Hand-over after the visit to the home-care brand. They want a pneumatic hand rehabilitation glove, left hand first, for people whose hand is paralysed after a stroke. They sell online to families and have everything made under contract, so no therapist stands by. A relative has to get it onto a limp hand.

They expect 6,000 a year and aim for €45 ex works, tools included.

- Hands: 80 to 100 mm across the knuckles.
- Motion: air closes and opens each digit, and each can be trained alone. Fingers bend 70° at the knuckle, 61° at the middle joint and 39° at the end joint. The thumb bends 50° and 60°. The fastest stroke takes 1 s.
- Load: the hand should hold a 0.3 kg bottle, shared among five digits. No finger may be pushed with more than 20 N.
- Pump unit: it exists, and gives 1 bar of pressure and 0.6 bar of vacuum. Its five ports are 7 mm bores in one row at 10 mm pitch. The socket round them isn't tooled yet and can take whatever keying or catch we need.
- Connection: all five lines connect in one push and never the wrong way round. They stay in at full pressure, but a snagged line must come free below 40 N.
- Reach: the unit stands up to 0.75 m from the wrist.
- Mass and size: 400 g at most for glove, lines and connection. With the hand open, nothing may stand more than 30 mm above the fingers' skin.
- Life: 200,000 strokes, with sweat and daily wiping.

Returns are what this customer fears most. They would rather have a plain glove that goes on easily than extra functions.

# The design

**What a limp finger needs**

The bottle weighs 3 N, so each digit carries 0.6 N. From knuckle to fingertip is about 0.12 m, which asks 0.07 N m of the knuckle, also when it is bent to 70°. The finger's own stiffness comes on top, and it differs from one patient to the next.

A linkage with pins would have to line up with the joints of every hand from 80 to 100 mm wide, and its links would need room between the fingers. One long bellows along each finger needs no pins, but it pushes between the joints too and bows away from the hand. I put a separate bellows over each joint, fourteen in all, and connect those of a digit in series. The wearer's own joints are the bearings. Pressure lengthens the bellows and closes the hand; vacuum folds them and opens it.

The middle and index chains start 26 mm apart. Bellows of 17 mm outside leave 9 mm between them. With 8.2 mm inside the roots, the mean diameter is 12.6 mm, so 1 bar gives 125 mm² × 0.1 = 12.5 N. The thrust acts 13.9 mm above the line that ties the brackets' feet. At 70° the stretched folds take back about 3 N, and the wrap's drag costs about 0.02 N m, so 9.5 N × 13.9 mm less that drag leaves 0.11 N m. A 14 mm bellows would start from 9.7 N and end near 0.07 N m, with nothing left for a stiff finger.

The glove bends about a line 19.9 mm from the bellows' axis. A knuckle at 70° therefore opens its bellows by 1.22 × 19.9 = 24 mm, from 14.3 to 38.6 mm. Nine deep folds with a 0.4 mm wall do this. They are blown 13 mm open, so a stroke bends them to both sides of their free shape. A finger's end joint needs only 39° on the same air, so its eleven folds are shallower and stiffer. I buy both kinds in TPU of 45 Shore D from a blow moulder.

**Giving the thrust something to push against**

Neoprene alone can't be the tie. At 0.4 N/mm a joint, it balances the thrust only after some 23 mm, where 9.3 N is left. Three joints would then add nearly 70 mm, and the pocket would slide off the fingertip. A strap that doesn't stretch is no better: the knuckle lies about 12 mm below the tie, so at 70° the back of the finger wants 15 mm more length. I run a woven elastic stay, 10 × 0.6 mm, under all the brackets of a digit. With the neoprene it gives 2.0 N/mm, so a straight joint stretches about 6 mm. A finger that refuses to bend sees its chain grow by about 21 mm. The finger pockets are at least 48 mm deep inside, so the fingertip stays in.

Each bellows neck snaps through a 10.6 mm eye in a bracket of 1.2 mm stainless 304. With 20 N at the tip bracket's eye, the moment in the foot is 20 × 11.9 = 238 N mm. At the stud hole 8.6 mm of width is left, so the stress is 238 / 2.06 = 115 MPa, below the roughly 205 MPa at which 304 yields. An inlet bracket can see more: with its own line at full pressure and the other four at full vacuum, the plug lets go at 25 − 4 + 9 = 30 N. A snagged tube may add that to the 13 N of its bellows, and 43 N gives 248 MPa. A hard snag under pressure may thus bend it slightly. That stays open: before release the inlet bracket must change to quarter-hard 304, which yields at about 515 MPa. Strip through a progressive die suits 19 brackets a glove.

An ABS anchor lies over each foot. Its two studs pass through foot, cloth and stay into a backer, where they are hot staked. Screws would put nuts or points beside the finger. The heads sit flush in the backer, under a foam pad. One anchor and one backer serve all 19 places, which the €45 asks for.

Moulded acetal fittings join the necks. Each has a nose that reaches 6.5 mm past the eye into the folds, to keep a half-open bellows in line. Inlets and tip caps are also pulled by air or tube, so they have a second barb behind the bellows' end wall. To come back, it must squeeze a 0.9 mm neck wall into 0.7 mm inside the steel eye.

**Cloth that a relative can put on**

Full glove fingers are hard to thread onto a limp hand. I use a pocket on each fingertip, a narrow loop on the middle and index fingers, and a wrap that opens along the palm. Its halves overlap by 21 mm on hook tape. Straps cross the palm and the thumb's web.

The blue back could be one flat blank from one die. I divide it into nine panels and five tip backs, so that each takes its own arch and spans one joint. This costs tools and seams, and the stays carry most of the pull across those seams. Flat pieces are die-cut from 1.5 mm neoprene; the wrap and fingertips are stretched over pads, because they curve both ways.

**Five lines, one plug**

Each digit has its own 7 × 5 mm polyurethane tube, 1.0 m long, with a coloured marker. A spring clip holds it on the inlet's barb, and a grommet with a 6 mm bore grips it in the bracket's rear eye, as strain relief.

The tubes end in an ABS plug with five O-ringed nozzles. Five ports at 1 bar push it out with 5 × 38.5 mm² × 0.1 = 19 N. Two spring arms, 6.5 mm wide, hold it. Bending each by 0.5 mm takes about 6.3 N, and with a 45° catch and friction of 0.3 the pair lets go at about 23 N. Arms of 8 mm would let go at 29 N, and at full vacuum, which adds 11.5 N, only at 40.5 N. An off-centre key stands 1 mm ahead of the nozzles, so a reversed plug stops before any nozzle enters. Pulling the plug vents all five digits.

All sewing comes first, while nothing stiff is in the glove. The chains are pushed together wet, laid on the digits and staked from inside through the open palm. Tubes and plug follow, then a leak test. Two screws open the plug for a new tube. The chains are staked for good, so I plan no repair of a bellows.

**Against the hand-over note**

- Hand width and putting on: to be tested at both ends of the range. Stretch and hook tape must take up the difference.
- Bending angles: the stroke and 0.11 N m at a closed knuckle allow them. To be tested, since the joints of a digit share air and the stiffest lags.
- Opening by vacuum: 0.6 bar pulls with 7.5 N at a knuckle. To be tested on stiff hands.
- Each digit alone: met, with five separate lines.
- 1 s stroke: with its line, a finger takes about 50 cm³ of free air, which is some 11 m/s in the 2.4 mm bore. The glove allows it; the pump's delivery is to be tested.
- Bottle: its weight is covered, 0.07 against 0.11 N m. Whether friction holds a smooth bottle is to be tested. Upright and held by the digits alone, with the knuckles at 70°, it needs a friction of 0.07 / 0.11 = 0.64, which knit cloth may not give. The pockets therefore need a rubbery grip face, which isn't in the model yet.
- 20 N limit: kept at 1 bar by calculation. The stiffest bellows starts at 15.4 N of air and 3 N of spring. The glove has no relief valve, so the unit must stay below 1.1 bar. If its pressure control fails, the limit is missed. Before release the unit must have a relief valve that holds it there, even at the pump's full delivery. Its size and place have to be settled with the customer, whose unit it is, and the model doesn't have it. At 1.1 bar the sum is 15.4 × 1.1 + 3 = 19.9 N, so the thrust of that bellows is to be measured there.
- Ports and keying: met, with 6.8 mm nozzles at 10 mm pitch for the 7 mm bores, and the key 1 mm ahead of them. The customer's socket must be tooled with the key's slot and the arms' catches.
- Plug: by calculation its arms alone hold 23 N against 19 N of air, and let go at 35 N at full vacuum. That leaves 5 N below the limit for the drag of the five rings, which isn't known yet. With all five lines at full pressure, a tug of about 4 N plus that drag is enough to free it. Before release the arms' width must be trimmed by trial until the plug, with its rings' drag, lets go at 25 N when vented. That makes 37 N at full vacuum, but at full pressure a tug of 6 N then frees the plug. To be tested in both states.
- Reach: met, with about 0.85 m beyond the cuff against 0.75 m.
- Mass: met, at an estimated 290 g of the 400 g allowed.
- Height: met, at 25 mm where 30 mm is allowed: 16.1 mm from skin to bellows axis, and 8.5 mm to the crests.
- Sweat and wiping: the brackets and clips are stainless, and the plug's screws must be ordered so. Cloth, foam, ABS and TPU are to be tested.
- 200,000 strokes: to be tested. I estimate 12 to 18% strain in the knuckle folds, and this is the first thing to cycle. A half-open bellows also bears only an estimated 12 N without bowing, against the 11.5 N that the air gives there. That is too close for an estimate: the bowing load must be measured before release, and the folds' wall reworked if it falls short.
- €45: not costed. Shared brackets, anchors and fittings, and bought bellows, tube and elastic serve it; the divided back works against it. Parts, sewing and tools, spread over 6,000 a year, must be priced before any tool is ordered.

Three compromises remain. The thumb's base isn't driven, so a pad-to-pad pinch needs the thumb set by hand. The little finger's bellows lies up to 31° out of square with its joint, which costs 14% of the torque there. On a closed finger, wrap and pocket must still give by an estimated 14 mm, which the trials at both hand widths have to show.

design.py (build123d, millimetres) builds the pieces and their assembly, and ends with product, the parts list, where each made piece names the folder of its shop programs. Its other words: bodies: what moves as one, the first standing still; joins: how the copies of a body hold; joints: a tree, each at 0 in the pose drawn; cables: drawn only; order: each copy with the way it comes from, and how far; show: about six seconds of the product at work; stands: false if it is held, hung or bolted down; slings: cloth or cord fast to two bodies; yearly: how many are made in a year; spec: the ratings, loads, sizes and flows of such a product; drives: what moves each axis; tools: tool points with their payload. Part 1 of 2:

FILE: design.py
"""Pneumatic hand rehabilitation glove, left hand, as worn: fingers up and straight, the back of the hand toward -Y."""

import math
from functools import cache

from build123d import *


# Cloth: stretch neoprene with a knit face on both sides; its seams are butted and zigzagged
CLOTH = 1.5
LINING_T, LINING_W, LINING_L, LINING_SET = 1, 11, 17, 0.1  # a foam pad on each backer, and how far its glue draws it in
STUD_HOLE = 3
# A stay of firm woven elastic runs along the inside of each digit, unbroken over all its studs and cross seams. It is the tie that
# the bellows push against, and takes four fifths of their thrust off the neoprene. Its holes are punched hot, which seals them
STAY_W, STAY_T, STAY_END, STAY_HOLE = 10, 0.6, 10, 2.4  # width, thickness, run past the first and last seats, and hole
STAY_NEWTONS = 30  # at double length

# Brackets. A seat's frame lies on the chain's axis: Z toward the fingertip, Y toward the palm.
SHEET, BEND_R = 1.2, 1.2
STRIP_W = 11
NECK_EYE, GROMMET_EYE = (10.6, 14), (12, 16)  # hole and outside; a neck passes its eye with 0.6 of play
EYE_EDGE = 0.2  # broken by tumbling
EYES = {"inlet": {-1: GROMMET_EYE, 1: NECK_EYE}, "middle": {-1: NECK_EYE, 1: NECK_EYE}, "tip": {-1: NECK_EYE}}  # -1 is the wrist's end
CORNER_R = 1
SPAN = 18  # from eye to eye
HEIGHT = 12.5  # from the eye's centre to the bracket's underside
FOOT_L = 16.5  # from the tip bracket's eye to the end of its foot
STUD_D, STUD_PITCH, BRACKET_HOLE = 2.2, 9, 2.4
PINCH, BITE = 0.1, 0.5  # of cloth and stay, by the bracket and by the backer
ANCHOR_W, ANCHOR_L, ANCHOR_T = 14, 15, 1.2
BACKER_W, BACKER_T, BACKER_HOLE, BACKER_CROWN = 10, 1.6, 2.35, 13
HEAD_D, HEAD_T, HEAD_SINK, HEAD_ROOM = 4, 0.5, 0.5, 4.2  # a stud's head as staked, and its counterbore
BACK_Y = HEIGHT - PINCH
TIE_Y = BACK_Y + CLOTH
STAY_Y = TIE_Y - BITE / 2
BACKER_Y = TIE_Y + STAY_T - BITE
LINING_Y = BACKER_Y + BACKER_T
SKIN_Y = LINING_Y + LINING_T / 2  # the hand squeezes the pads to half
JOINT_DEPTHS = (10, 8, 6)  # of the wearer's joints under the skin, from the knuckle outward
PIVOT_Y = TIE_Y + 6  # the glove bends about this line, where its stays stretch as far as the thrust draws them
DRAFT = 1

# Bellows, bought from a blow moulder: TPU of 45 Shore D (modulus 55 MPa), blown half open from an injected preform that has the necks.
# A stroke thus bends the folds to either side of their free shape. They are drawn shut, as the vacuum holds them.
CREST_D = 17
FOLD, FOLD_WALL = 1.5, 0.4  # pitch and wall; every crest and root is a full round, of 0.3 inside as blown
SHOULDER, SHOULDER_D, SHOULDER_PLAY = 1.15, 11.6, 0.1  # from the eye to the first crest; the flat that the air presses on the eye
END_WALL = 0.5
SHORT_FOLDS, LONG_FOLDS = 9, 11
# 70 degrees of knuckle open the deep folds by 24 mm, which strains them by 12% on the axis and 18% on the outer side.
# The end joint shares its air with the others, so its folds are shallow and stiff, and strain by 13% at most.
ROOT_D = {SHORT_FOLDS: 8.2, LONG_FOLDS: 11}
FREE_OPENING = {SHORT_FOLDS: 13, LONG_FOLDS: 8}  # as blown
FOLD_SPRING = {SHORT_FOLDS: (0.1, 0.004), LONG_FOLDS: (0.37, 0.002)}  # N a mm from the free length, and N a mm squared of opening
NECK_OD, NECK_L = 10, 6
NECK_ID, MOUTH_CHAMFER = 8, 0.25  # 0.4 tight on its spigot
LIP_D, LIP_PLAY, LIP_LAND, LIP_RAMP = 11.4, 0.3, 0.3, 1.6  # it snaps through the eye, and draws the bracket back under vacuum
BEAD_D, BEAD_L = 10.4, 1.2
AIR_BAR, VACUUM_BAR = 1, 0.6
STROKE_SECONDS, FINGER_NEWTONS = 1, 20  # its fastest stroke, and the most that a finger may be given
CLOTH_SPRING = 0.4  # N a mm that the neoprene stretches over one joint
WRAP_SPRING = 0.2  # N a mm that wrap and pocket give when a bent joint draws them together

# Fittings
COLLAR_D, COLLAR_GROOVE = 9.6, 0.5
SPIGOT_D, SPIGOT_L, BARB_D, BARB_L = 8.4, 2.2, 8.8, 1.8  # the barb lies short of the eye, so the neck swells freely over it
# Inlet and tip cap are pulled by the tube and by the air. Their shank runs on through the eye, and a second barb snaps out behind the
# bellows' end wall, which bears on the bracket. To come back it must crush the neck in the steel eye by a fifth: over 100 N
SHANK_D, LOCK_D, LOCK_LAND, LOCK_PLAY = 7.8, 9.2, 0.2, 0.1
# A nose runs on through the eye into the folds. The two noses of a bellows hold its ends in line, which doubles the thrust
# that it bears without bowing: 12 N half open, where the air gives 11.5.
NOSE_D, NOSE_TIP_D, NOSE_REACH, NOSE_R = 6.8, 6.3, 6.5, 0.5
AIR_BORE, ROOT_R = 4.2, 0.3
COLLAR_GAP = 0.5  # at a neck's mouth, so that the chain can lean
COLLAR_END = SPAN / 2 + SHEET / 2 - NECK_L - COLLAR_GAP
BARB_START = COLLAR_END + COLLAR_GAP + SPIGOT_L
LOCK_START = SPAN / 2 + SHEET / 2 + SHOULDER_PLAY + END_WALL + LOCK_PLAY
NOSE_END = SPAN / 2 + SHEET / 2 + NOSE_REACH
FLANGE_T, CAP_D = 1.2, 11.5
TAIL_D, TAIL_BARB_D, TAIL_L, TAIL_BARB_L, TAIL_BORE = 5.3, 5.8, 8, 3, 2.4  # barb for 5 mm hose
TUBE_OD, TUBE_ID = 7, 5
GROMMET_OD, GROMMET_BORE, GROMMET_FLANGE, GROMMET_GROOVE = 16, 6, 2.25, 1.5  # its bore grips the tube with 30 N or more, as its relief
CLAMP_WIRE, CLAMP_BITE, CLAMP_SET = 0.7, 0.15, 1.6  # its grip on the tube, and its distance from the tube's end
CLAMP_LEG, CLAMP_LEAN, CLAMP_EAR_L, CLAMP_EAR_W, CLAMP_EAR_TWIST = 6.6, 16, 4.4, 2.6, 60
MARKER_L, MARKER_WALL, MARKER_SHRINK = 19, 0.5, 0.1

# Ganged plug for the pump unit's row of five ports
PORT_PITCH, PORT_D = 10, 7
NOZZLE_D, NOZZLE_L = PORT_D - 0.2, 11
ORING_ID, ORING_CORD, GROOVE_W, GROOVE_AT = 4.5, 1.5, 2, 7
ORING_SQUEEZE = 0.25  # the rings are greased, and only seal
GROOVE_D = PORT_D - 2 * (ORING_CORD - ORING_SQUEEZE)
KEY_X, KEY_T, KEY_W, KEY_L = 25.3, 1.6, 9, NOZZLE_L + 1  # off centre and ahead of the nozzles: reversed, it meets the socket's face first
# Two spring arms catch in the socket. They go in with 11 N; the air pushes the plug out with 19 N, less the rings' drag.
ARM_X, ARM_T, ARM_W, ARM_L = 31, 1.5, 6.5, 10
CATCH, CATCH_LAND, CATCH_LEAD, CATCH_HOLD = 0.5, 0.3, 25, 45  # its height and flat, and the angles of its two faces
PLUG_NEWTONS = 25  # at which the plug lets go when vented: 23 by its arms, the rest by its rings' drag
PLATE_W, PLATE_H, PLATE_T, PLATE_PLAY = 66, 13, 3, 0.2
GRIP_L, GRIP_WALL, GRIP_LEDGE = 24, 2, 0.6
GRIP_HOLE, GRIP_LEAD = 6.8, 0.8  # its holes pinch the tubes, as their relief; they lead in from outside
RIB_R, RIB_PITCH, RIBS = 0.8, 4, 13
SCREW_D, SCREW_L, SCREW_HEAD_D, SCREW_HEAD_T, SCREW_POINT = 2.2, 9.5, 4.2, 1.8, 1.75  # TAPPING 2.2x9.5
SCREW_XS, SCREW_HOLE = (-28, 28), 2.7
BOSS_D, BOSS_L, BOSS_CORE, PILOT_D, PILOT_L = 5.2, GRIP_L - PLATE_T - GRIP_WALL, 2.4, 1.6, 8.5

# Digits: the inlet bracket's centre, then spread, lift and roll of each seat from the wrist outward
DIGITS = {
    "little": ((-46, 15.5, 216), [(-12.5, 8, -72), (-19.5, 9.5, -54), (-26.5, 11, -46), (-26.5, 11, -46)]),
    "ring": ((-32.5, -16.5, 244.5), [(-2.5, 4, -27), (-6.5, 6, -25), (-12.5, 9, -22), (-12.5, 9, -22)]),
    "middle": ((-4.5, -25, 252), [(5, -3, -11), (2, 3, -9), (-2.5, 9, 0), (-2.5, 9, 0)]),
    "index": ((21.5, -26, 248.5), [(9, -4, -6), (12, 0, 0), (14, 6, 10), (14, 6, 10)]),
    "thumb": ((82, -2, 217.5), [(11, -8, 54), (9, -18, 50), (9, -18, 50)]),
}
FINGER_RANGES, THUMB_RANGES = {"MCP": 70, "PIP": 61, "DIP": 39}, {"MCP": 50, "IP": 60}
# The chains lean on the hand, the little finger's most. Each joint's axis lies as near square to its bellows as the next finger allows.
ASKEW = {"little": (27, 31, -4), "ring": (-3, 1, -4), "middle": (-18, -22, -4), "index": (-23, -28, -5), "thumb": (-15, -10)}
CLAMP_TURN = {"little": 20, "ring": 60, "middle": 190, "index": 185, "thumb": 130}

# Sleeve ends: radius at the seam, half width at the tip, reach past the last seat to the tip's centre, pocket's mouth and its depth there
TIPS = {"little": (13, 11, 10, 4, 12), "ring": (15, 11.8, 10.5, 6, 13.5), "middle": (14.5, 13.8, 10, 10, 14), "index": (15, 11, 11.5, 7, 13.5), "thumb": (16, 12.5, 9.5, 6, 15.5)}
WRAP_ANGLE = 67  # of a sleeve's back, to each side of its crown
TIP_TILT = 4  # of the seam, which rises toward the nail
# Depth under the tip's centre, with a fingertip in it: 10.5 (little finger) to 15 (thumb) stay clear under the tip's pad
POCKET_ENDS = {"little": 9, "ring": 10, "middle": 11, "index": 10, "thumb": 11.5}

# On the middle and index fingers a loop holds the third bracket down. It lies beyond the webs, 66 mm from the pocket's end, and both its
# ends lap on the inside of the back, across the seam. The ring and little fingers are bare there; their pockets reach over the bracket.
LOOP_W, LOOP_R, LOOP_LEG, LOOP_AT = 10, 11.5, 2, 2  # width, inside radius, straight leg, and its middle's distance short of the seat
LOOP_LAP, LOOP_SLOPE, LOOP_CORNER_R = 7, 42, 2  # each lap's length and slope, and the bend from it into the leg
# A cheek along the index finger keeps the thumb from chafing it. Its corners: x out from the panel's edge, y along it, radius
CHEEK_CORNERS = [(-6, -6, 8), (-2, -16, 1), (1, -4, 20), (2, 14, 60), (3.5, 26, 3), (-2.5, 32, 1.5), (-6, 28, 3)]
CHEEK_LIFT = 0.4  # of its flat lap, over the panel's arch

# Back panels: the cloth's radius to the left and right of each seat, up to the sleeve end
ARCHES = {"little": [(22, 27), (16, 32)], "ring": [(17, 26), (15, 18)], "middle": [(37, 32), (50, 23)], "index": [(61, 38), (41, 22)], "thumb": [(42, 20)]}
# Their left and right edges: (share of the way from seat to seat, width from the crown)
EDGES = {
    ("little", 0): ([(0, 9), (1, 13)], [(0, 3.5), (0.5, 9.6), (1, 13.3)]),
    ("little", 1): ([(0, 13), (1, 15.2)], [(0, 13.3), (0.5, 18.5), (0.7, 15.5), (1, 15.2)]),
    ("ring", 0): ([(-0.8, 22.8), (-0.3, 19.8), (0.3, 19), (0.7, 18.1), (1, 20.2)], [(-0.8, 10.6), (0, 13.7), (0.6, 15.6), (1, 16.2)]),
    ("ring", 1): ([(0, 20.2), (0.35, 20), (0.6, 17.5), (1, 17.5)], [(0, 16.2), (0.2, 17.4), (0.55, 18.4), (0.7, 16), (1, 17.5)]),
    ("middle", 0): ([(-0.8, 13.6), (-0.3, 12.7), (0.3, 13), (1, 15.8)], [(-0.8, 16.3), (0.6, 16), (1, 15.7)]),
    ("middle", 1): ([(0, 15.8), (0.2, 17.5), (0.5, 19.5), (0.7, 16.8), (1, 17)], [(0, 15.7), (0.3, 16.5), (0.55, 18), (0.7, 14.5), (1, 17)]),
    ("index", 0): ([(-0.8, 4.2), (-0.3, 7.9), (0.3, 11.4), (0.7, 13), (1, 14.2)], [(-0.8, 19.5), (-0.35, 31), (-0.15, 32), (0.4, 17), (0.7, 13.5), (1, 14.2)]),
    ("index", 1): ([(0, 14.2), (0.55, 20.2), (0.7, 17.5), (1, 17.5)], [(0, 14.2), (0.6, 15), (1, 17.5)]),
    ("thumb", 0): ([(-0.2, 41), (0.15, 30.2), (0.5, 25.6), (0.75, 24), (1, 18.7)], [(-0.2, 9), (1, 18.7)]),
}

# Wrap and wrist band. Their frame has the wrap's side seams in its XZ plane.
WRIST = Pos(16, 21, 0) * Rot(0, 0, -8)
CUFF_SEAM, WRIST_SEAM, CUFF_EDGE = 226, 177, 118
WRAP_BACK = {
    CUFF_SEAM: [(-54, 0), (-52.5, -8.5), (-49, -16), (-44, -26), (-36.5, -30.5), (-25, -33), (-11.5, -36), (1, -34), (15, -33.5), (34, -27.5), (49, -18.5), (57.5, -8), (60.5, 0)],
    208: [(-49, 0), (-47, -7.5), (-44.5, -14.5), (-40, -23.5), (-33, -29.5), (-23, -33), (-11, -35), (1, -35), (14, -34), (33, -28.5), (46.5, -20), (56, -9), (58.5, 0)],
    193: [(-44.5, 0), (-43.5, -7), (-41.5, -13), (-37, -20), (-30.5, -25.5), (-21, -29.5), (-11, -31.5), (0, -32.5), (12.5, -31.5), (29.5, -26.5), (42, -19), (50.5, -9), (53, 0)],
    WRIST_SEAM: [(-42.5, 0), (-41.5, -6.5), (-39.5, -12), (-35, -17.5), (-29, -22), (-20, -26), (-10, -28.5), (0, -29.5), (11, -28.5), (25, -24), (35, -17.5), (41.5, -8.5), (43, 0)],
}
WRAP_PALM = {
    CUFF_SEAM: [(-49, 14), (-29, 23), (1, 24), (29, 23), (54, 14)],
    208: [(-44, 15), (-26, 24), (1, 25), (28, 25), (51, 16)],
    193: [(-39, 16), (-22, 24), (1, 25.5), (24, 25.5), (45.5, 17)],
    WRIST_SEAM: [(-36, 16), (-19, 24), (0, 24.5), (19, 25.5), (37, 17.5)],
}
# The wrap opens along the palm. The little finger's half laps over the thumb's on hook tape, which takes up the girth.
PALM_EDGE, FLAP_EDGE = -23, -2  # x of the two free edges
FLAP_RISE = 0.22  # share of the palm's width in which the flap rises over the other half
FLAP_HOOK = WRIST * Pos(-12, 24.9, 202) * Rot(0, 0, 1.5) * Rot(-90, 0, 0)
SIDE_R, BACK_R, SIDE_ANGLE, BAND_FLAT = 22.5, 56, 150, 2  # inside the wrist band
BAND_START = 34  # straight run at its inner end
BINDING_H, BINDING_T = 6, 1
HOOK_T, HOOK_W, HOOK_L = 1.5, 16, 26
BAND_HOOK_W, BAND_HOOK_L = 30, 46
WEB_HOOK_L = 38  # self-adhesive; it runs on past its box stitch, to grip the wrap's loops
STRAP_W = 32
WRIST_STRAP_Z, WRIST_STRAP_RUN, WRIST_STRAP_TURN, WRIST_STRAP_END = 153, 30, 88, 22

# Tab at the thumb's web: its frame at the hook patch, the centre of its round end, and the corners of its outline
WEB_TAB = Pos(44, -12.8, 235) * Rot(0, 0, 16) * Rot(86, 0, 0) * Rot(0, 0, 73)
TAB_END, TAB_R = (-12.5, 1.3), 15.3
TAB_CORNERS = [(14, 16.6, 60), (38, 13, 0.8), (28, 3, 3), (37, -4, 4), (13, -14, 50)]  # x, y, radius
WEB_HOOK = WEB_TAB * Pos(0, 0, -HOOK_T) * Rot(0, 0, 90)
# Straps across the palm. Their folds: x of the middle, skew, angle, radius
WEB_STRAP = WEB_TAB * Pos(HOOK_L / 2 + 0.5, -2.5, -CLOTH)
WEB_STRAP_W, WEB_STRAP_L = 14, 94
WEB_FOLDS = [(13, 3, 116, 6), (70, -23, 53, 12)]
# The palm strap is sewn to the back behind the index knuckle, crosses the palm and the wrap's opening, and hooks on the flap
PALM_ROOT, PALM_SLANT = (28.2, -23.2, 253), 30  # in the wrist's frame
PALM_W, PALM_ROOT_SKEW, PALM_Y = 18, 5, 29.1
PALM_LEG, PALM_TURN, PALM_FOLD_R = 6, 43, 14  # round the edge of the hand
PALM_SWEEP, PALM_SWEEP_R = 28, 16  # it curves toward the wrist
PALM_HOOK_RUN, PALM_RUN, PALM_TAIL_W = 17, 95, 28  # from the curve to its hook patch and to its end

# Stitches
THREAD_D, STITCH_L, ZIGZAG_W, OVERLOCK_W = 0.4, 1.2, 2, 1.4
HEM_D = 2  # elastic round each pocket's mouth
CUFF_STITCHES = {"little": (0, 0.2), "thumb": (0, 0.58)}  # share of the panel's width

# Tubes: corners on their way down from the grommet; the marker sits in the middle of the second run
ROUTES = {
    "little": [(-40.5, 19, 183), (-41, 16.5, 158), (-46, 10, 115), (-60, -4, 60)],
    "ring": [(-34.5, -16, 194), (-40, -17, 159), (-56, -24, 90)],
    "middle": [(-11, -28, 203), (-19, -29.5, 168), (-31, -32, 130), (-45, -37, 88)],
    "index": [(12, -29, 208), (1.5, -30.5, 176), (-14, -32, 136), (-31, -37, 88)],
    "thumb": [(71, -13, 181), (59, -24.5, 152), (41, -34, 125), (18, -43, 98), (-22, -48, 52)],
}
LAY_X, LAY_Y, LAY_R, LAY_DROP, PLUG_Y = (-66, 40, 146), (-160, 105), 50, -62, -165
PLUG_Z = PLATE_H / 2 + GRIP_WALL + RIB_R


def sin(degrees):
    return math.sin(math.radians(degrees))


def cos(degrees):
    return math.cos(math.radians(degrees))


def point(place, x=0, y=0, z=0):
    return Plane(place).from_local_coords((x, y, z))


def way(place, x=0, y=0, z=0):
    return point(place, x, y, z) - place.position


def between(rows, share):
    """The value of a table at that share, along straight lines."""
    (a, u), (b, v) = next((pair for pair in zip(rows, rows[1:]) if share <= pair[1][0]), rows[-2:])
    return u + (v - u) * (share - a) / (b - a)


def arch(points):
    return Edge.make_spline(points, parameters=list(range(len(points))))


def cloth_section(face, inside):
    return Wire([arch(face), Edge.make_line(face[-1], inside[-1]), arch(inside[::-1]), Edge.make_line(inside[0], face[0])])


# Layout of the chains


def bellows_length(folds):
    return (folds - 1) * FOLD + 2 * SHOULDER


def folds_at(k):
    return LONG_FOLDS if k == 2 else SHORT_FOLDS


def ranges(digit):
    return THUMB_RANGES if digit == "thumb" else FINGER_RANGES


@cache
def seats(digit):
    """The frame of each bracket. Each bellows halves the angle between its two, from barb to barb."""
    start, angles = DIGITS[digit]
    turns = [Rot(0, spread, 0) * Rot(lift, 0, 0) * Rot(0, 0, roll) for spread, lift, roll in angles]
    centres = [Vector(start)]
    for k, (a, b) in enumerate(zip(turns, turns[1:])):
        along = way(a, z=1) + way(b, z=1)
        centres.append(centres[-1] + along * BARB_START + along.normalized() * (seat_pitch(k) - 2 * BARB_START))
    return [Pos(centre) * turn for centre, turn in zip(centres, turns)]


@cache
def spans(digit):
    """The frame of each bellows."""
    pairs = zip(seats(digit), seats(digit)[1:])
    return [Plane((point(a, z=BARB_START) + point(b, z=-BARB_START)) / 2, way(a, x=1) + way(b, x=1), way(a, z=1) + way(b, z=1)).location for a, b in pairs]


def seat_pitch(k):
    return SPAN + SHEET + bellows_length(folds_at(k))


# Bellows and fittings


def fold_line(folds, side):
    """Draws the folds' outside (1) or inside (-1) from the first crest to the last, and gives the point where it ends."""
    crest, root = CREST_D / 2 - FOLD_WALL / 2 - FOLD / 4, ROOT_D[folds] / 2 + FOLD_WALL / 2 + FOLD / 4
    over, under = FOLD / 4 + side * FOLD_WALL / 2, FOLD / 4 - side * FOLD_WALL / 2
    for n in range(folds):
        z = (n - (folds - 1) / 2) * FOLD
        CenterArc((crest, z), over, -90, 180)
        if n < folds - 1:
            Line((crest, z + over), (root, z + over))
            CenterArc((root, z + FOLD / 2), under, 90, 180)
            Line((root, z + FOLD - over), (crest, z + FOLD - over))
    return crest, z + over


def bellows(folds):
    end = bellows_length(folds) / 2
    flat, lip, mouth = end - SHOULDER_PLAY, end + SHEET + LIP_PLAY, end + NECK_L
    neck = [
        (SHOULDER_D / 2, flat), (NECK_OD / 2, flat),
        (NECK_OD / 2, lip), (LIP_D / 2, lip), (LIP_D / 2, lip + LIP_LAND), (NECK_OD / 2, lip + LIP_LAND + LIP_RAMP),
        (NECK_OD / 2, mouth - BEAD_L), (BEAD_D / 2, mouth - BEAD_L * 0.75), (BEAD_D / 2, mouth - BEAD_L * 0.4), (NECK_OD / 2 - MOUTH_CHAMFER / 2, mouth),
        (NECK_ID / 2 + MOUTH_CHAMFER, mouth), (NECK_ID / 2, mouth - MOUTH_CHAMFER), (NECK_ID / 2, flat - END_WALL + MOUTH_CHAMFER), (NECK_OD / 2, flat - END_WALL)]
    with BuildPart() as part:
        with BuildSketch(Plane.XZ):
            with BuildLine():
                outside, inside = fold_line(folds, 1), fold_line(folds, -1)
                for side in (-1, 1):
                    Polyline(*[(r, side * z) for r, z in (outside, *neck, inside)])
            make_face()
        revolve(axis=Axis.Z)
    return part.part


def make_bellows():
    return bellows(SHORT_FOLDS)


def make_long_bellows():
    return bellows(LONG_FOLDS)


def spigot(locks):
    """The outline that enters a bellows: spigot, barbs and nose. A connector's is slim from its first barb on, so the neck's lip can duck under its eye."""
    seal = [(SPIGOT_D / 2, COLLAR_END), (SPIGOT_D / 2, BARB_START), (BARB_D / 2, BARB_START)]
    lock = [(SHANK_D / 2, BARB_START + BARB_L), (SHANK_D / 2, LOCK_START), (LOCK_D / 2, LOCK_START), (LOCK_D / 2, LOCK_START + LOCK_LAND)]
    barbs = seal + lock if locks else seal
    return [*barbs, (NOSE_D / 2, barbs[-1][1] + BARB_L), (NOSE_TIP_D / 2, NOSE_END)]


def tail(root):
    """The outline of a hose barb that points down from root."""
    return [(TAIL_D / 2, root), (TAIL_D / 2, root - TAIL_L + TAIL_BARB_L), (TAIL_BARB_D / 2, root - TAIL_L + TAIL_BARB_L), (TUBE_ID / 2 - 0.3, root - TAIL_L)]


def roots(profile, *corners):
    """The profile's corners at these places, for rounding."""
    return [profile.vertices().sort_by_distance((r, z, 0))[0] for r, z in corners]


def opened(bore, length):
    """The radius at the mouth of a cored hole."""
    return bore / 2 + length * sin(DRAFT / 2 + 0.1)


def make_connector():
    half = [(COLLAR_D / 2, COLLAR_END), *spigot(locks=False), (opened(AIR_BORE, NOSE_END), NOSE_END)]
    with BuildPart() as part:
        with BuildSketch(Plane.XZ) as profile:
            Polygon(*half, (AIR_BORE / 2, 0), *[(r, -z) for r, z in half[::-1]], align=None)
            fillet(roots(profile, (SPIGOT_D / 2, COLLAR_END), (SPIGOT_D / 2, -COLLAR_END)), ROOT_R)
            fillet(roots(profile, (NOSE_TIP_D / 2, NOSE_END), (NOSE_TIP_D / 2, -NOSE_END)), NOSE_R)
            with Locations((COLLAR_D / 2, 0)):
                Circle(COLLAR_GROOVE, mode=Mode.SUBTRACT)
        revolve(axis=Axis.Z)
    return part.part


def make_tip_cap():
    top = COLLAR_END - FLANGE_T
    with BuildPart() as part:
        with BuildSketch(Plane.XZ) as profile:
            Polygon((0, top), (CAP_D / 2, top), (CAP_D / 2, COLLAR_END), *spigot(locks=True), (opened(AIR_BORE, NOSE_END), NOSE_END), (AIR_BORE / 2, COLLAR_END), (0, COLLAR_END), align=None)
            fillet(roots(profile, (SPIGOT_D / 2, COLLAR_END), (AIR_BORE / 2, COLLAR_END)), ROOT_R)
            fillet(roots(profile, (NOSE_TIP_D / 2, NOSE_END)), NOSE_R)
        revolve(axis=Axis.Z)
        fillet(part.edges().sort_by(Axis.Z)[0], 0.5)
    return part.part


TUBE_END = COLLAR_END - FLANGE_T


def make_inlet():
    bore = [(opened(TAIL_BORE, TAIL_L), TUBE_END - TAIL_L), (TAIL_BORE / 2, COLLAR_END), (AIR_BORE / 2, COLLAR_END + 1), (opened(AIR_BORE, NOSE_END), NOSE_END)]
    with BuildPart() as part:
        with BuildSketch(Plane.XZ) as profile:
            Polygon(*spigot(locks=True)[::-1], (COLLAR_D / 2, COLLAR_END), (COLLAR_D / 2, TUBE_END), *tail(TUBE_END), *bore, align=None)
            fillet(roots(profile, (SPIGOT_D / 2, COLLAR_END), (TAIL_D / 2, TUBE_END)), ROOT_R)
            fillet(roots(profile, (NOSE_TIP_D / 2, NOSE_END)), NOSE_R)
        revolve(axis=Axis.Z)
    return part.part


# Brackets and what holds them on the cloth


def bracket(eyes):
    """A strip that is bent up at each of its eyes."""
    reach = SPAN / 2 - SHEET / 2 - BEND_R
    knee = HEIGHT - SHEET - BEND_R
    with BuildPart() as part:
        with BuildSketch(Plane.XZ.offset(-HEIGHT)) as foot:
            with Locations((0, -reach)):
                Rectangle(STRIP_W, 2 * reach if 1 in eyes else FOOT_L - SPAN / 2 + reach, align=(Align.CENTER, Align.MIN))
            if 1 not in eyes:
                fillet(foot.vertices().group_by(Axis.Y)[-1], CORNER_R)
            with GridLocations(1, STUD_PITCH, 1, 2):
                Circle(BRACKET_HOLE / 2, mode=Mode.SUBTRACT)
        extrude(amount=SHEET)
        for side, (hole, outside) in eyes.items():
            with BuildSketch(Plane.YZ):
                with Locations((knee, side * reach)):
                    Circle(BEND_R + SHEET)
                    Circle(BEND_R, mode=Mode.SUBTRACT)
                    Rectangle(HEIGHT, HEIGHT, align=(Align.MIN, Align.MIN if side > 0 else Align.MAX), mode=Mode.INTERSECT)
            extrude(amount=STRIP_W / 2, both=True)
            with BuildSketch(Plane.XY.offset(side * SPAN / 2)) as ear:
                Circle(outside / 2)
                Rectangle(STRIP_W, knee, align=(Align.CENTER, Align.MIN))
                fillet(ear.vertices().filter_by(lambda v: 1 < v.Y < knee - 1), CORNER_R)
                Circle(hole / 2, mode=Mode.SUBTRACT)
            extrude(amount=SHEET / 2, both=True)
            chamfer(part.edges(Select.LAST).filter_by(GeomType.CIRCLE).filter_by(lambda edge: abs(edge.radius - hole / 2) < 0.01), EYE_EDGE)
    return part.part


def make_inlet_bracket():
    return bracket(EYES["inlet"])


def make_bracket():
    return bracket(EYES["middle"])


def make_tip_bracket():
    return bracket(EYES["tip"])


def anchor(stud_length):
    """Lies over a bracket's foot. Its studs pass through foot, cloth and backer."""
    under = Plane.XZ.offset(SHEET - HEIGHT)
    with BuildPart() as part:
        with BuildSketch(under):
            RectangleRounded(ANCHOR_W, ANCHOR_L, 0.6)
        extrude(amount=ANCHOR_T)
        chamfer(part.faces().sort_by(Axis.Y)[0].edges(), 0.25)
        with BuildSketch(under):
            RectangleRounded(ANCHOR_W, ANCHOR_L, 0.6)
            Rectangle(STRIP_W + 0.3, ANCHOR_L, mode=Mode.SUBTRACT)
        extrude(amount=-SHEET)
        with BuildSketch(under):
            with GridLocations(1, STUD_PITCH, 1, 2):
                Circle(STUD_D / 2)
        extrude(amount=-stud_length, taper=DRAFT * 0.6)
    return part.part


STUD_GRIP = LINING_Y - HEAD_SINK - HEIGHT + SHEET


def make_anchor():
    moulded = anchor(STUD_GRIP)
    with BuildPart() as part:
        add(moulded)
        with BuildSketch(Plane.XZ.offset(HEAD_SINK - LINING_Y)):
            with GridLocations(1, STUD_PITCH, 1, 2):
                Circle(HEAD_D / 2)
        extrude(amount=-HEAD_T)
        fillet(part.edges().group_by(Axis.Y)[-1], HEAD_T / 3)
    return part.part


def make_backer():
    with BuildPart() as part:
        with BuildSketch():
            with Locations((0, BACKER_Y + BACKER_CROWN)):
                Circle(BACKER_CROWN)
            with Locations((0, LINING_Y)):
                Rectangle(BACKER_W, BACKER_T + 1, align=(Align.CENTER, Align.MAX), mode=Mode.INTERSECT)
        extrude(amount=ANCHOR_L / 2, both=True)
        fillet(part.edges().filter_by(Axis.Y), 1.5)
        with Locations(Plane.ZX.offset(LINING_Y)), GridLocations(STUD_PITCH, 1, 2, 1):
            CounterBoreHole(BACKER_HOLE / 2, HEAD_ROOM / 2, HEAD_SINK)
    return part.part


def stay_section(seat, z):
    """Across a stay, which takes the curve of the backers."""
    turn, outside = math.degrees(STAY_W / 2 / BACKER_CROWN), BACKER_CROWN + STAY_T
    return Face(cloth_section(*([point(seat, r * sin(a), STAY_Y + outside - r * cos(a), z) for a in (-turn, 0, turn)] for r in (outside, BACKER_CROWN))))


def make_stay(digit, k):
    near, far = seats(digit)[k:k + 2]
    rows = [(near, 0 if k else -STAY_END), (near, ANCHOR_L / 2), (far, -ANCHOR_L / 2), (far, STAY_END if (digit, k + 1) in LAST else 0)]
    sections = [stay_section(*row) for row in rows]
    with BuildPart() as part:
        loft(sections, ruled=True)
        with Locations(*[seat * Pos(0, STAY_Y, side * STUD_PITCH / 2) * Rot(90, 0, 0) for seat in (near, far) for side in (-1, 1)]):
            Cylinder(STAY_HOLE / 2, 4 * STAY_T, mode=Mode.SUBTRACT)
    return part.part


def pad(width, length, thickness, corner):
    with BuildPart() as part:
        with BuildSketch():
            RectangleRounded(width, length, corner)
        extrude(amount=thickness)
    return part.part


def make_lining():
    return pad(LINING_W, LINING_L, LINING_T, 1)




def arch_radius(digit, k, side):
    return ARCHES[digit][k][side > 0] if k < len(ARCHES[digit]) else TIPS[digit][0]


@cache
def arch_plane(digit, k):
    return Plane(seats(digit)[k] * Pos(0, BACK_Y, 0) * Rot(TIP_TILT if k == len(ARCHES[digit]) else 0, 0, 0))


def twist(digit, k):
    return DIGITS[digit][1][k + 1][2] - DIGITS[digit][1][k][2]


def on_panel(digit, k, share, angle, depth=0):
    """A point of the cone that the cloth forms from seat k to the next, depth under its face."""
    ends = []
    for n, turn in ((k, angle), (k + 1, angle - twist(digit, k))):
        r = arch_radius(digit, n, turn)
        ends.append(arch_plane(digit, n).from_local_coords(((r - depth) * sin(turn), r - (r - depth) * cos(turn), 0)))
    return ends[0] + (ends[1] - ends[0]) * share


def across_panel(digit, k, share, across, depth=0):
    """across runs from 0 at the panel's left edge to 1 at its right."""
    left, right = (between(edge, share) for edge in EDGES[digit, k])
    width = (left + right) * across - left
    radius = between([(n, arch_radius(digit, k + n, width)) for n in (0, 1)], share)
    return on_panel(digit, k, share, share * twist(digit, k) + math.degrees(width / radius), depth)


def panel_start(digit, k, across):
    """A finger panel begins at its seat, a knuckle panel at the cuff seam."""
    share = 0
    while k == 0 and abs(short := CUFF_SEAM - across_panel(digit, k, share, across).Z) > 1e-8:
        share += short / seat_pitch(k)
    return share


def panel(digit, k):
    own, count = Plane(seats(digit)[k]), 24
    starts = [(n / 10, panel_start(digit, k, n / 10)) for n in range(11)]
    lines = [[own.to_local_coords(across_panel(digit, k, start + (1 - start) * n / count, across)) for n in range(count + 1)] for across, start in starts]
    face = Shell.make_loft([Wire([arch(list(row))]) for row in zip(*lines)]).face()
    with BuildPart() as part:
        thicken(face, CLOTH, normal_override=(0, 1, 0))
        with Locations(*[own.location.inverse() * seat * Pos(0, BACK_Y, z) * Rot(90, 0, 0) for seat, z in panel_studs(digit, k)]):
            Cylinder(STUD_HOLE / 2, 6 * CLOTH, mode=Mode.SUBTRACT)
    return part.part


def panel_studs(digit, k):
    """Seat and offset of each stud that passes through this panel."""
    studs = [(seats(digit)[k], STUD_PITCH / 2), (seats(digit)[k + 1], -STUD_PITCH / 2)] + [(seats(digit)[0], -STUD_PITCH / 2)] * (k == 0)
    return [(seat, z) for seat, z in studs if point(seat, y=BACK_Y, z=z).Z > CUFF_SEAM]


def make_little_knuckle_panel():
    return panel("little", 0)


def make_ring_knuckle_panel():
    return panel("ring", 0)


def make_middle_knuckle_panel():
    return panel("middle", 0)


def make_index_knuckle_panel():
    return panel("index", 0)


def make_thumb_knuckle_panel():
    return panel("thumb", 0)


def make_little_finger_panel():
    return panel("little", 1)


def make_ring_finger_panel():
    return panel("ring", 1)


def make_middle_finger_panel():
    return panel("middle", 1)


def make_index_finger_panel():
    return panel("index", 1)


# Sleeve ends: a back and a pocket, sewn together in their XZ plane


def tip_pitch(digit):
    return seat_pitch(1 if digit == "thumb" else 2)


def tip_rows(digit):
    """Rows of a sleeve end: distance along the seam, half width, height of the back, depth of the pocket."""
    radius, half, reach, mouth, depth = TIPS[digit]
    end, root = tip_pitch(digit) + reach, radius * sin(WRAP_ANGLE)
    rows = []
    for share in (0, 0.25, 0.5, 0.75, 1):
        z = mouth + (end - mouth) * share
        rows.append((z, root + (half - root) * z / end, tip_height(digit, z), depth + (POCKET_ENDS[digit] - depth) * share * (0.6 + 0.4 * share)))
    return [(0, root, tip_height(digit, 0), depth), *rows]


def tip_height(digit, z):
    return TIPS[digit][0] * (1 - cos(WRAP_ANGLE)) - z * sin(TIP_TILT) / cos(TIP_TILT)


def tip_place(digit):
    return arch_plane(digit, len(ARCHES[digit])).location * Pos(0, tip_height(digit, 0), 0)


def sleeve_arch(z, half, height, side, depth):
    """Points of an arch on that side of the seam, depth under the cloth's face."""
    a, b = half / sin(WRAP_ANGLE) - depth, height / (1 - cos(WRAP_ANGLE)) - depth
    centre = height - depth - b
    end = math.degrees(math.acos(-centre / b))
    return [Vector(a * sin(end * n / 6), side * (centre + b * cos(end * n / 6)), z) for n in range(-6, 7)]


def sleeve(rows, side):
    sections = [Face(cloth_section(*(sleeve_arch(*row, side, depth) for depth in (0, CLOTH)))) for row in rows]
    with BuildPart() as part:
        loft(sections)
        revolve(sections[-1].split(Plane.YZ, Keep.TOP), Axis((0, 0, rows[-1][0]), (0, -1, 0)), 180)
    return part.part


def back_rows(digit):
    return [(z, half, height) for z, half, height, _ in tip_rows(digit)[::5]]


def pocket_rows(digit):
    return [(z, half, depth) for z, half, _, depth in tip_rows(digit)[1:]]


def tip_studs(digit):
    """Where the three studs meet the back of a sleeve end."""
    along = [d * cos(TIP_TILT) for d in (STUD_PITCH / 2, tip_pitch(digit) - STUD_PITCH / 2, tip_pitch(digit) + STUD_PITCH / 2)]
    return [Pos(0, -tip_height(digit, z), z) * Rot(90 - TIP_TILT, 0, 0) for z in along]


def tip_back(digit):
    shell = sleeve(back_rows(digit), -1)
    with BuildPart() as part:
        add(shell)
        with Locations(*tip_studs(digit)):
            Cylinder(STUD_HOLE / 2, 6 * CLOTH, mode=Mode.SUBTRACT)
    return part.part


def make_little_tip_back():
    return tip_back("little")


def make_ring_tip_back():
    return tip_back("ring")


def make_middle_tip_back():
    return tip_back("middle")


def make_index_tip_back():
    return tip_back("index")


def make_thumb_tip_back():
    return tip_back("thumb")


def make_little_pocket():
    return sleeve(pocket_rows("little"), 1)


def make_ring_pocket():
    return sleeve(pocket_rows("ring"), 1)


def make_middle_pocket():
    return sleeve(pocket_rows("middle"), 1)


def make_index_pocket():
    return sleeve(pocket_rows("index"), 1)


def make_thumb_pocket():
    return sleeve(pocket_rows("thumb"), 1)


# Wrap round the heel of the hand


def wrap_curves(side):
    """The face and the inside of the wrap's back (-1) or palm (1) at each height. A row more holds it straight under the inlets."""
    (top, upper), (under, lower), *rest = [(z, WRAP_BACK[z] + WRAP_PALM[z][::-1]) for z in WRAP_BACK]
    halfway = [((a + c) / 2, (b + d) / 2) for (a, b), (c, d) in zip(upper, lower)]
    curves = []
    for z, row in [(top, upper), ((top + under) / 2, halfway), (under, lower), *rest]:
        ring = Edge.make_spline([Vector(x, y, z) for x, y in row], periodic=True)
        seam = ring.param_at_point((*row[len(WRAP_BACK[top]) - 1], z))
        spots = [(seam if side < 0 else seam - 1) * n / 24 % 1 for n in range(25)]
        face, inside = [ring @ s for s in spots], [ring @ s + Vector(0, 0, CLOTH).cross(ring % s) for s in spots]
        inside[0].Y = inside[-1].Y = 0
        curves.append((face, inside))
    return curves


def wrap(rows):
    return Solid.make_loft([cloth_section(*curves) for curves in rows])


def wrap_studs():
    return [WRIST.inverse() * seats(digit)[0] * Pos(0, BACK_Y, side * STUD_PITCH / 2) * Rot(90, 0, 0) for digit in ("little", "thumb") for side in (-1, 1)]


def make_wrap_back():
    with BuildPart() as part:
        add(wrap(wrap_curves(-1)))
        with Locations(*wrap_studs()):
            Cylinder(STUD_HOLE / 2, 6 * CLOTH, mode=Mode.SUBTRACT)
    return part.part


def flap_curves():
    """The wrap's palm, raised over one ply and its hook tape, except toward the little finger's seam."""
    lifts = [Vector(0, (CLOTH + HOOK_T) * sin(90 * min(n / 24 / FLAP_RISE, 1)), 0) for n in range(25)]
    return [[[spot + lift for spot, lift in zip(line, lifts)] for line in row] for row in wrap_curves(1)]


def make_wrap_palm():
    with BuildPart() as part:
        add(wrap(wrap_curves(1)))
        split(bisect_by=Plane.YZ.offset(PALM_EDGE), keep=Keep.TOP)
    return part.part


def make_wrap_flap():
    with BuildPart() as part:
        add(wrap(flap_curves()))
        split(bisect_by=Plane.YZ.offset(FLAP_EDGE), keep=Keep.BOTTOM)
    return part.part


# Bands and straps: a flat pattern along X, folded toward -Z


def fold_length(angle, radius, thickness):
    return math.radians(angle) * (radius + thickness / 2)


def past(folds, thickness=CLOTH):
    """Where the pattern lies beyond these folds."""
    place = Location()
    for x, skew, angle, radius in folds:
        line, half = Pos(x, 0) * Rot(0, 0, skew), fold_length(angle, radius, thickness) / 2
        place *= line * Pos(-half, 0, -radius) * Rot(0, angle, 0) * Pos(-half, 0, radius) * line.inverse()
    return place


def folded(pattern, folds, thickness=CLOTH):
    """folds: (x of its middle, skew of its line, angle, inside radius), in the order of x."""
    rest, runs = pattern, []
    for n, (x, skew, angle, radius) in enumerate(folds):
        place, line, length = past(folds[:n], thickness), Pos(x, 0) * Rot(0, 0, skew), fold_length(angle, radius, thickness)
        before, after = (Plane(line * Pos(side * length / 2, 0) * Rot(0, 90, 0)) for side in (-1, 1))
        runs.append(place * Solid.extrude(rest.split(before, Keep.BOTTOM), (0, 0, thickness)))
        rest = rest.split(after, Keep.TOP)
        count, sections = max(round(angle / 12), 4), []
        for share in (m / count for m in range(count + 1)):
            across = line * Pos(length * (share - 0.5), 0)
            cut = (across.inverse() * Compound(pattern.intersect(across * Edge.make_line((0, -500), (0, 500))).edges())).bounding_box()
            corners = [(0, cut.min.Y, radius), (0, cut.max.Y, radius), (0, cut.max.Y, radius + thickness), (0, cut.min.Y, radius + thickness)]
            sections.append(place * line * Pos(-length / 2, 0, -radius) * Rot(0, angle * share, 0) * Wire.make_polygon(corners))
        runs.append(Solid.make_loft(sections))
    runs.append(past(folds, thickness) * Solid.extrude(rest, (0, 0, thickness)))
    with BuildPart() as part:
        add(runs)
    return part.part


def band_folds(over=0, thickness=CLOTH):
    """Round the wrist from the palm, by the thumb and the back, to the palm again, where the outer end lies over the hook tape."""
    lap = (CLOTH + HOOK_T) / (1 - cos(SIDE_ANGLE))
    x, folds = BAND_START, []
    for angle, radius in ((SIDE_ANGLE, SIDE_R), (360 - 2 * SIDE_ANGLE, BACK_R), (SIDE_ANGLE, SIDE_R + lap)):
        length = fold_length(angle, radius + over, thickness)
        folds.append((x + length / 2, 0, angle, radius + over))
        x += length + BAND_FLAT
    return folds, x - BAND_FLAT


SIDE_X = (BACK_R - SIDE_R) * sin(180 - SIDE_ANGLE) + BAND_FLAT * cos(180 - SIDE_ANGLE)
BAND = WRIST * Pos(SIDE_X - BAND_START, SIDE_R, WRIST_SEAM) * Rot(-90, 0, 0)
BAND_H = WRIST_SEAM - CUFF_EDGE
BINDING = BAND * Pos(0, BAND_H - BINDING_H, CLOTH)
LAP_Y = SIDE_R + CLOTH + HOOK_T
LAP_X = SIDE_X - (CLOTH + HOOK_T) / (1 - cos(SIDE_ANGLE)) * sin(SIDE_ANGLE)


def band_pattern():
    with BuildSketch() as pattern:
        Rectangle(band_folds()[1] + 2 * LAP_X, BAND_H, align=Align.MIN)
    return pattern.face()


def make_wrist_band():
    return folded(band_pattern(), band_folds()[0])


def binding_pattern():
    with BuildSketch() as pattern:
        Rectangle(band_folds(CLOTH, BINDING_T)[1] + 2 * LAP_X, BINDING_H, align=Align.MIN)
    return pattern.face()


def make_binding():  # one face of the bound edge
    return folded(binding_pattern(), band_folds(CLOTH, BINDING_T)[0], BINDING_T)


def wrist_strap_folds():
    radius = LAP_Y + CLOTH
    return [(WRIST_STRAP_RUN + fold_length(WRIST_STRAP_TURN, radius, CLOTH) / 2, 0, WRIST_STRAP_TURN, radius)]


def wrist_strap_pattern():
    with BuildSketch() as pattern:
        Rectangle(2 * wrist_strap_folds()[0][0] - WRIST_STRAP_RUN + WRIST_STRAP_END, STRAP_W, align=(Align.MIN, Align.CENTER))
        fillet(pattern.vertices().group_by(Axis.X)[-1], STRAP_W / 2 - 1)
    return pattern.face()


def make_wrist_strap():
    return folded(wrist_strap_pattern(), wrist_strap_folds())


# The strap is sewn on the band's free end, crosses the opening and hooks on the first turn, at the thumb's side
WRIST_STRAP = WRIST * Pos(SIDE_X - CLOTH - WRIST_STRAP_RUN, LAP_Y + CLOTH, WRIST_STRAP_Z) * Rot(-90, 0, 0)


def wrist_hook_place():
    radius = wrist_strap_folds()[0][3]
    return WRIST_STRAP * Pos(WRIST_STRAP_RUN, 0, -radius) * Rot(0, WRIST_STRAP_TURN, 0) * Pos(HOOK_W / 2, 0, radius - HOOK_T)


def web_tab_pattern():
    x, y = TAB_END
    with BuildSketch() as pattern:
        with BuildLine():
            Polyline((x, y + TAB_R), *[corner[:2] for corner in TAB_CORNERS], (x, y - TAB_R))
            ThreePointArc((x, y - TAB_R), (x - TAB_R, y), (x, y + TAB_R))
        make_face()
        for *corner, radius in TAB_CORNERS:
            fillet(pattern.vertices().sort_by_distance((*corner, 0))[0], radius)
    return pattern.face()


def make_web_tab():
    return folded(web_tab_pattern(), [])


def web_strap_pattern():
    with BuildSketch() as pattern:
        Rectangle(WEB_STRAP_L, WEB_STRAP_W, align=(Align.MIN, Align.CENTER))
    return pattern.face()


def make_web_strap():
    return folded(web_strap_pattern(), WEB_FOLDS)


PALM_STRAP = WRIST * Pos(*PALM_ROOT) * Rot(0, -PALM_SLANT, 0) * Rot(0, 0, 90) * Rot(90, 0, 0)


def palm_folds():
    """One fold turns it in across the palm, and the next lays it on the flap."""
    first, second = (fold_length(angle, PALM_FOLD_R, CLOTH) for angle in (PALM_TURN, 90 - PALM_TURN))
    across = (PALM_Y - PALM_ROOT[1] - PALM_LEG - PALM_FOLD_R) / cos(PALM_TURN)
    start = PALM_LEG + first + across
    return [(PALM_LEG + first / 2, 0, PALM_TURN, PALM_FOLD_R), (start + second / 2, 0, 90 - PALM_TURN, PALM_FOLD_R)], start + second


def palm_tail():
    """The frame of the strap's last run, in the flat."""
    return Pos(palm_folds()[1] + CLOTH, -PALM_SWEEP_R) * Rot(0, 0, -PALM_SWEEP) * Pos(0, PALM_SWEEP_R)


def palm_strap_pattern():
    side, wide, tail, curve = PALM_W / 2, PALM_TAIL_W / 2, palm_tail(), palm_folds()[1] + CLOTH
    end = [point(tail, x, y) for x, y in ((0, -side), (PALM_RUN - wide, -wide), (PALM_RUN + wide / 2, 0), (PALM_RUN - wide / 2, wide), (0, side))]
    with BuildSketch() as pattern:
        with BuildLine():
            Polyline((curve, side), (-PALM_ROOT_SKEW, side), (PALM_ROOT_SKEW, -side), (curve, -side))
            RadiusArc((curve, -side), end[0], PALM_SWEEP_R - side)
            Polyline(*end)
            RadiusArc((curve, side), end[-1], PALM_SWEEP_R + side)
        make_face()
        fillet([pattern.vertices().sort_by_distance(corner)[0] for corner in end[1:-1]], 3)
    return pattern.face()


def make_palm_strap():
    return folded(palm_strap_pattern(), palm_folds()[0])


def palm_hook_place():
    return PALM_STRAP * past(palm_folds()[0]) * palm_tail() * Pos(PALM_HOOK_RUN, 0, -HOOK_T) * Rot(0, 0, 90)

def loop_folds():
    """From one lap down a leg, round the finger, and up to the other."""
    x, folds = LOOP_LAP, []
    for angle, radius in ((90 - LOOP_SLOPE, LOOP_CORNER_R), (180, LOOP_R), (90 - LOOP_SLOPE, LOOP_CORNER_R)):
        length = fold_length(angle, radius, CLOTH)
        folds.append((x + length / 2, 0, angle, radius))
        x += length + LOOP_LEG
    return folds


def loop_pattern():
    with BuildSketch() as pattern:
        Rectangle(2 * loop_folds()[1][0], LOOP_W, align=(Align.MIN, Align.CENTER))
    return pattern.face()


def make_finger_loop():
    return folded(loop_pattern(), loop_folds())


def loop_place(digit):
    """The middle of each lap lies on the inside of the back."""
    half = LOOP_R - LOOP_CORNER_R + (LOOP_CORNER_R + CLOTH) * sin(LOOP_SLOPE) - LOOP_LAP / 2 * cos(LOOP_SLOPE)
    share, laps = 1 - LOOP_AT / seat_pitch(1), []
    for x in (half, -half):
        radius = between([(n, arch_radius(digit, 1 + n, x)) for n in (0, 1)], share)
        laps.append([on_panel(digit, 1, share + step, share * twist(digit, 1) + math.degrees(math.asin(x / (radius - CLOTH))), CLOTH) for step in (0, 0.1)])
    (right, right_on), (left, left_on) = laps
    out = (right - left).normalized()
    across = Plane((right + left) / 2, out, out.cross(right_on + left_on - right - left)).location
    return across * Pos(half, 0, 0) * Rot(0, LOOP_SLOPE, 0) * Pos(-LOOP_LAP / 2, 0, -CLOTH)


def cheek_pattern():
    with BuildSketch() as pattern:
        Polygon(*[corner[:2] for corner in CHEEK_CORNERS], align=None)
        for *corner, radius in CHEEK_CORNERS:
            fillet(pattern.vertices().sort_by_distance((*corner, 0))[0], radius)
    return pattern.face()


def make_index_cheek():
    return folded(cheek_pattern(), [])


def cheek_place():
    """It laps over the edge of the index finger's panel, and is sewn on between its two brackets."""
    start, end, inner = (across_panel("index", 1, share, across, -CHEEK_LIFT) for share, across in ((0, 1), (0.6, 1), (0.3, 0.8)))
    up = (end - start).cross(inner - start)
    return Plane(start, (end - start).cross(up), up).location


def make_hook_patch():
    return pad(HOOK_W, HOOK_L, HOOK_T, 1)


def make_web_hook():
    return pad(HOOK_W, WEB_HOOK_L, HOOK_T, 4)


def make_band_hook():
    return pad(BAND_HOOK_W, BAND_HOOK_L, HOOK_T, 1)


# Air lines

PLUG = Plane((LAY_X[2], PLUG_Y, PLUG_Z), x_dir=(1, 0, 0), z_dir=(0, -1, 0)).location
PORTS = {digit: (n - 2) * PORT_PITCH for n, digit in enumerate(DIGITS)}


@cache
def tube_path(digit):
    """Straight runs and arcs from the inlet's flange to the plug's."""
    seat, off, floor = seats(digit)[0], PORTS[digit], TUBE_OD / 2
    (left, middle, right), (front, rear) = LAY_X, LAY_Y
    behind = SPAN / 2 + SHEET / 2 + GROMMET_FLANGE + 1
    flat = [(left + off, LAY_DROP), (left + off, front + off), (middle - off, front + off), (middle - off, rear + off), (right + off, rear + off), (right + off, PLUG_Y + GRIP_L + 36)]
    lay = [(x, y, floor) for x, y in flat] + [(right + off, PLUG_Y + GRIP_L + 10, PLUG_Z)]
    corners = [point(seat, z=TUBE_END), point(seat, z=-behind - 7), *map(Vector, ROUTES[digit] + lay), point(PLUG, off)]
    runs = [b - a for a, b in zip(corners, corners[1:])]
    room = [7, *(run.length / 2 - 0.5 for run in runs[1:-1]), 8]
    room[2] -= MARKER_L / 2
    edges, last = [], corners[0]
    for n, corner in enumerate(corners[1:-1]):
        a, b = runs[n].normalized(), runs[n + 1].normalized()
        cut = min(room[n], room[n + 1])
        if corner.Z == floor and abs(a.dot(b)) < 0.01:
            cut = LAY_R - off * a.cross(b).Z
        if corner.Z == floor and a.Z < -0.5:
            cut = min(room[n], LAY_DROP - front - LAY_R - 1)
        edges += [Edge.make_line(last, corner - a * cut), Edge.make_tangent_arc(corner - a * cut, a, corner + b * cut)]
        last = corner + b * cut
    return Wire([*edges, Edge.make_line(last, corners[-1])])


def tube(digit):
    path = tube_path(digit)
    with BuildPart() as part:
        with BuildSketch(Plane(seats(digit)[0]).offset(TUBE_END)):
            Circle(TUBE_OD / 2)
            Circle(TUBE_ID / 2, mode=Mode.SUBTRACT)
        sweep(path=path)
    return part.part


def make_little_tube():
    return tube("little")


def make_ring_tube():
    return tube("ring")


def make_middle_tube():
    return tube("middle")


def make_index_tube():
    return tube("index")


def make_thumb_tube():
    return tube("thumb")


def make_marker():
    with BuildPart() as part:
        with BuildSketch():
            Circle((TUBE_OD - MARKER_SHRINK) / 2 + MARKER_WALL)
            Circle((TUBE_OD - MARKER_SHRINK) / 2, mode=Mode.SUBTRACT)
        extrude(amount=MARKER_L / 2, both=True)
    return part.part


def marker_place(digit):
    a, b = map(Vector, ROUTES[digit][:2])
    return Plane((a + b) / 2, z_dir=a - b).location


def make_grommet():
    with BuildPart() as part:
        with Locations(*[(0, 0, side * (GROMMET_GROOVE + GROMMET_FLANGE) / 2) for side in (-1, 1)]):
            Cylinder(GROMMET_OD / 2, GROMMET_FLANGE)
        fillet(part.edges().group_by(Axis.Z)[0] + part.edges().group_by(Axis.Z)[-1], 0.95 * GROMMET_FLANGE)
        Cylinder(GROMMET_EYE[0] / 2, GROMMET_GROOVE)
        Hole(GROMMET_BORE / 2)
    return part.part


def make_clamp():  # two turns of spring wire as rings, with converging ends that are looped for the fingers
    r, rise = (TUBE_OD + CLAMP_WIRE) / 2 - CLAMP_BITE, CLAMP_WIRE * 0.8
    with BuildPart() as ear:
        with BuildSketch(mode=Mode.PRIVATE) as oval:
            SlotOverall(CLAMP_EAR_L, CLAMP_EAR_W)
        with BuildSketch(Plane.YZ.shift_origin((0, CLAMP_EAR_W / 2, 0))):
            Circle(CLAMP_WIRE / 2)
        sweep(path=oval.wire())
    with BuildPart() as part:
        for side in (-1, 1):
            leg = Pos(0, side * (r + 0.1), side * rise / 2) * Rot(0, 0, -side * CLAMP_LEAN)
            with Locations((0, 0, side * rise / 2)):
                Torus(r, CLAMP_WIRE / 2)
            with Locations(leg * Rot(0, 90, 0)):
                Cylinder(CLAMP_WIRE / 2 - 0.02, CLAMP_LEG, align=(Align.CENTER, Align.CENTER, Align.MIN))
            with Locations(leg * Pos(CLAMP_LEG + CLAMP_EAR_L / 2 - 0.1, 0, 0) * Rot(side * CLAMP_EAR_TWIST, 0, 0)):
                add(ear.part)
    return part.part


def key_outline(grow):
    """The plug's section: one end is round."""
    with BuildSketch() as outline:
        Rectangle(PLATE_W + 2 * grow, PLATE_H + 2 * grow)
        fillet(outline.vertices().group_by(Axis.X)[0], PLATE_H / 2 + grow - 0.2)
        fillet(outline.vertices().group_by(Axis.X)[-1], 1.5 + grow)
    return outline.face()


def make_plug_body():
    groove, end = PLATE_T + GROOVE_AT, PLATE_T + NOZZLE_L
    nozzle = [(NOZZLE_D / 2, PLATE_T), (NOZZLE_D / 2, groove - GROOVE_W / 2), (GROOVE_D / 2, groove - GROOVE_W / 2), (GROOVE_D / 2, groove + GROOVE_W / 2), (NOZZLE_D / 2, groove + GROOVE_W / 2), (NOZZLE_D / 2, end - 0.8), (NOZZLE_D / 2 - 0.5, end)]
    with BuildPart() as part:
        extrude(key_outline(0), amount=PLATE_T)
        with BuildSketch(Plane.YZ):
            lean = PLATE_H * sin(DRAFT * 0.6)
            Polygon((0, 0), (PLATE_H, lean), (PLATE_H, PLATE_T - lean), (0, PLATE_T), (-PLATE_H, PLATE_T - lean), (-PLATE_H, lean), align=None)
        extrude(amount=PLATE_W, both=True, mode=Mode.INTERSECT)
        for x in PORTS.values():
            with BuildSketch(Plane.XZ.shift_origin((x, 0, 0))):
                Polygon(*tail(0)[::-1], *nozzle, (0, end), (0, -TAIL_L), align=None)
            revolve(axis=Axis((x, 0, 0), (0, 0, 1)))
            with BuildSketch(Plane.XZ.shift_origin((x, 0, 0))):
                Polygon((0, -TAIL_L), (opened(TAIL_BORE, TAIL_L), -TAIL_L), (TAIL_BORE / 2, 0), (opened(TAIL_BORE, end), end), (0, end), align=None)
            revolve(axis=Axis((x, 0, 0), (0, 0, 1)), mode=Mode.SUBTRACT)
        with BuildSketch(Plane.XZ):
            with Locations((KEY_X, PLATE_T / 2)):
                key = Rectangle(KEY_T, PLATE_T / 2 + KEY_L, align=(Align.CENTER, Align.MIN))
            chamfer(key.vertices().group_by(Axis.Y)[-1], KEY_T / 4)
        extrude(amount=KEY_W / 2, both=True, taper=DRAFT)
        with BuildSketch(Plane.XZ):
            outer, catch = ARM_X + ARM_T / 2, PLATE_T + ARM_L
            hold, lead = CATCH / math.tan(math.radians(CATCH_HOLD)), (CATCH + ARM_T / 3) / math.tan(math.radians(CATCH_LEAD))
            top = catch + CATCH_LAND + lead
            Polygon((outer - ARM_T, PLATE_T / 2), (outer, PLATE_T / 2), (outer, catch - hold), (outer + CATCH, catch), (outer + CATCH, catch + CATCH_LAND), (outer - ARM_T / 3, top), (outer - ARM_T, top), align=None)
            mirror(about=Plane.YZ)
        extrude(amount=ARM_W / 2, both=True, taper=DRAFT * 0.6)
        for x in SCREW_XS:
            with Locations((x, 0, 1)):
                Cylinder(BOSS_D / 2, BOSS_L + 1, align=(Align.CENTER, Align.CENTER, Align.MAX))
            with BuildSketch(Plane.XZ.shift_origin((x, 0, 0))):
                pilot = [(PILOT_D / 2 + 0.4, -BOSS_L), (opened(PILOT_D, PILOT_L), 0.5 - BOSS_L), (PILOT_D / 2, PILOT_L - BOSS_L)]
                Polygon((0, -BOSS_L), *pilot, (BOSS_CORE / 2, PILOT_L - BOSS_L + 0.5), (opened(BOSS_CORE, BOSS_L - PILOT_L + PLATE_T), PLATE_T), (0, PLATE_T), align=None)
            revolve(axis=Axis((x, 0, 0), (0, 0, 1)), mode=Mode.SUBTRACT)
    return part.part


def grip_room():
    with BuildPart() as room:
        extrude(key_outline(-GRIP_LEDGE), amount=-BOSS_L, taper=DRAFT)
        extrude(Pos(0, 0, PLATE_T) * key_outline(PLATE_PLAY + 0.05), amount=-PLATE_T - PLATE_PLAY, taper=DRAFT)
        with BuildSketch():
            with Locations(*[(x, 0) for x in PORTS.values()]):
                Circle(GRIP_HOLE / 2)
            with Locations(*[(x, 0) for x in SCREW_XS]):
                Circle(SCREW_HOLE / 2)
        extrude(amount=PLATE_T - GRIP_L)
    return room.part
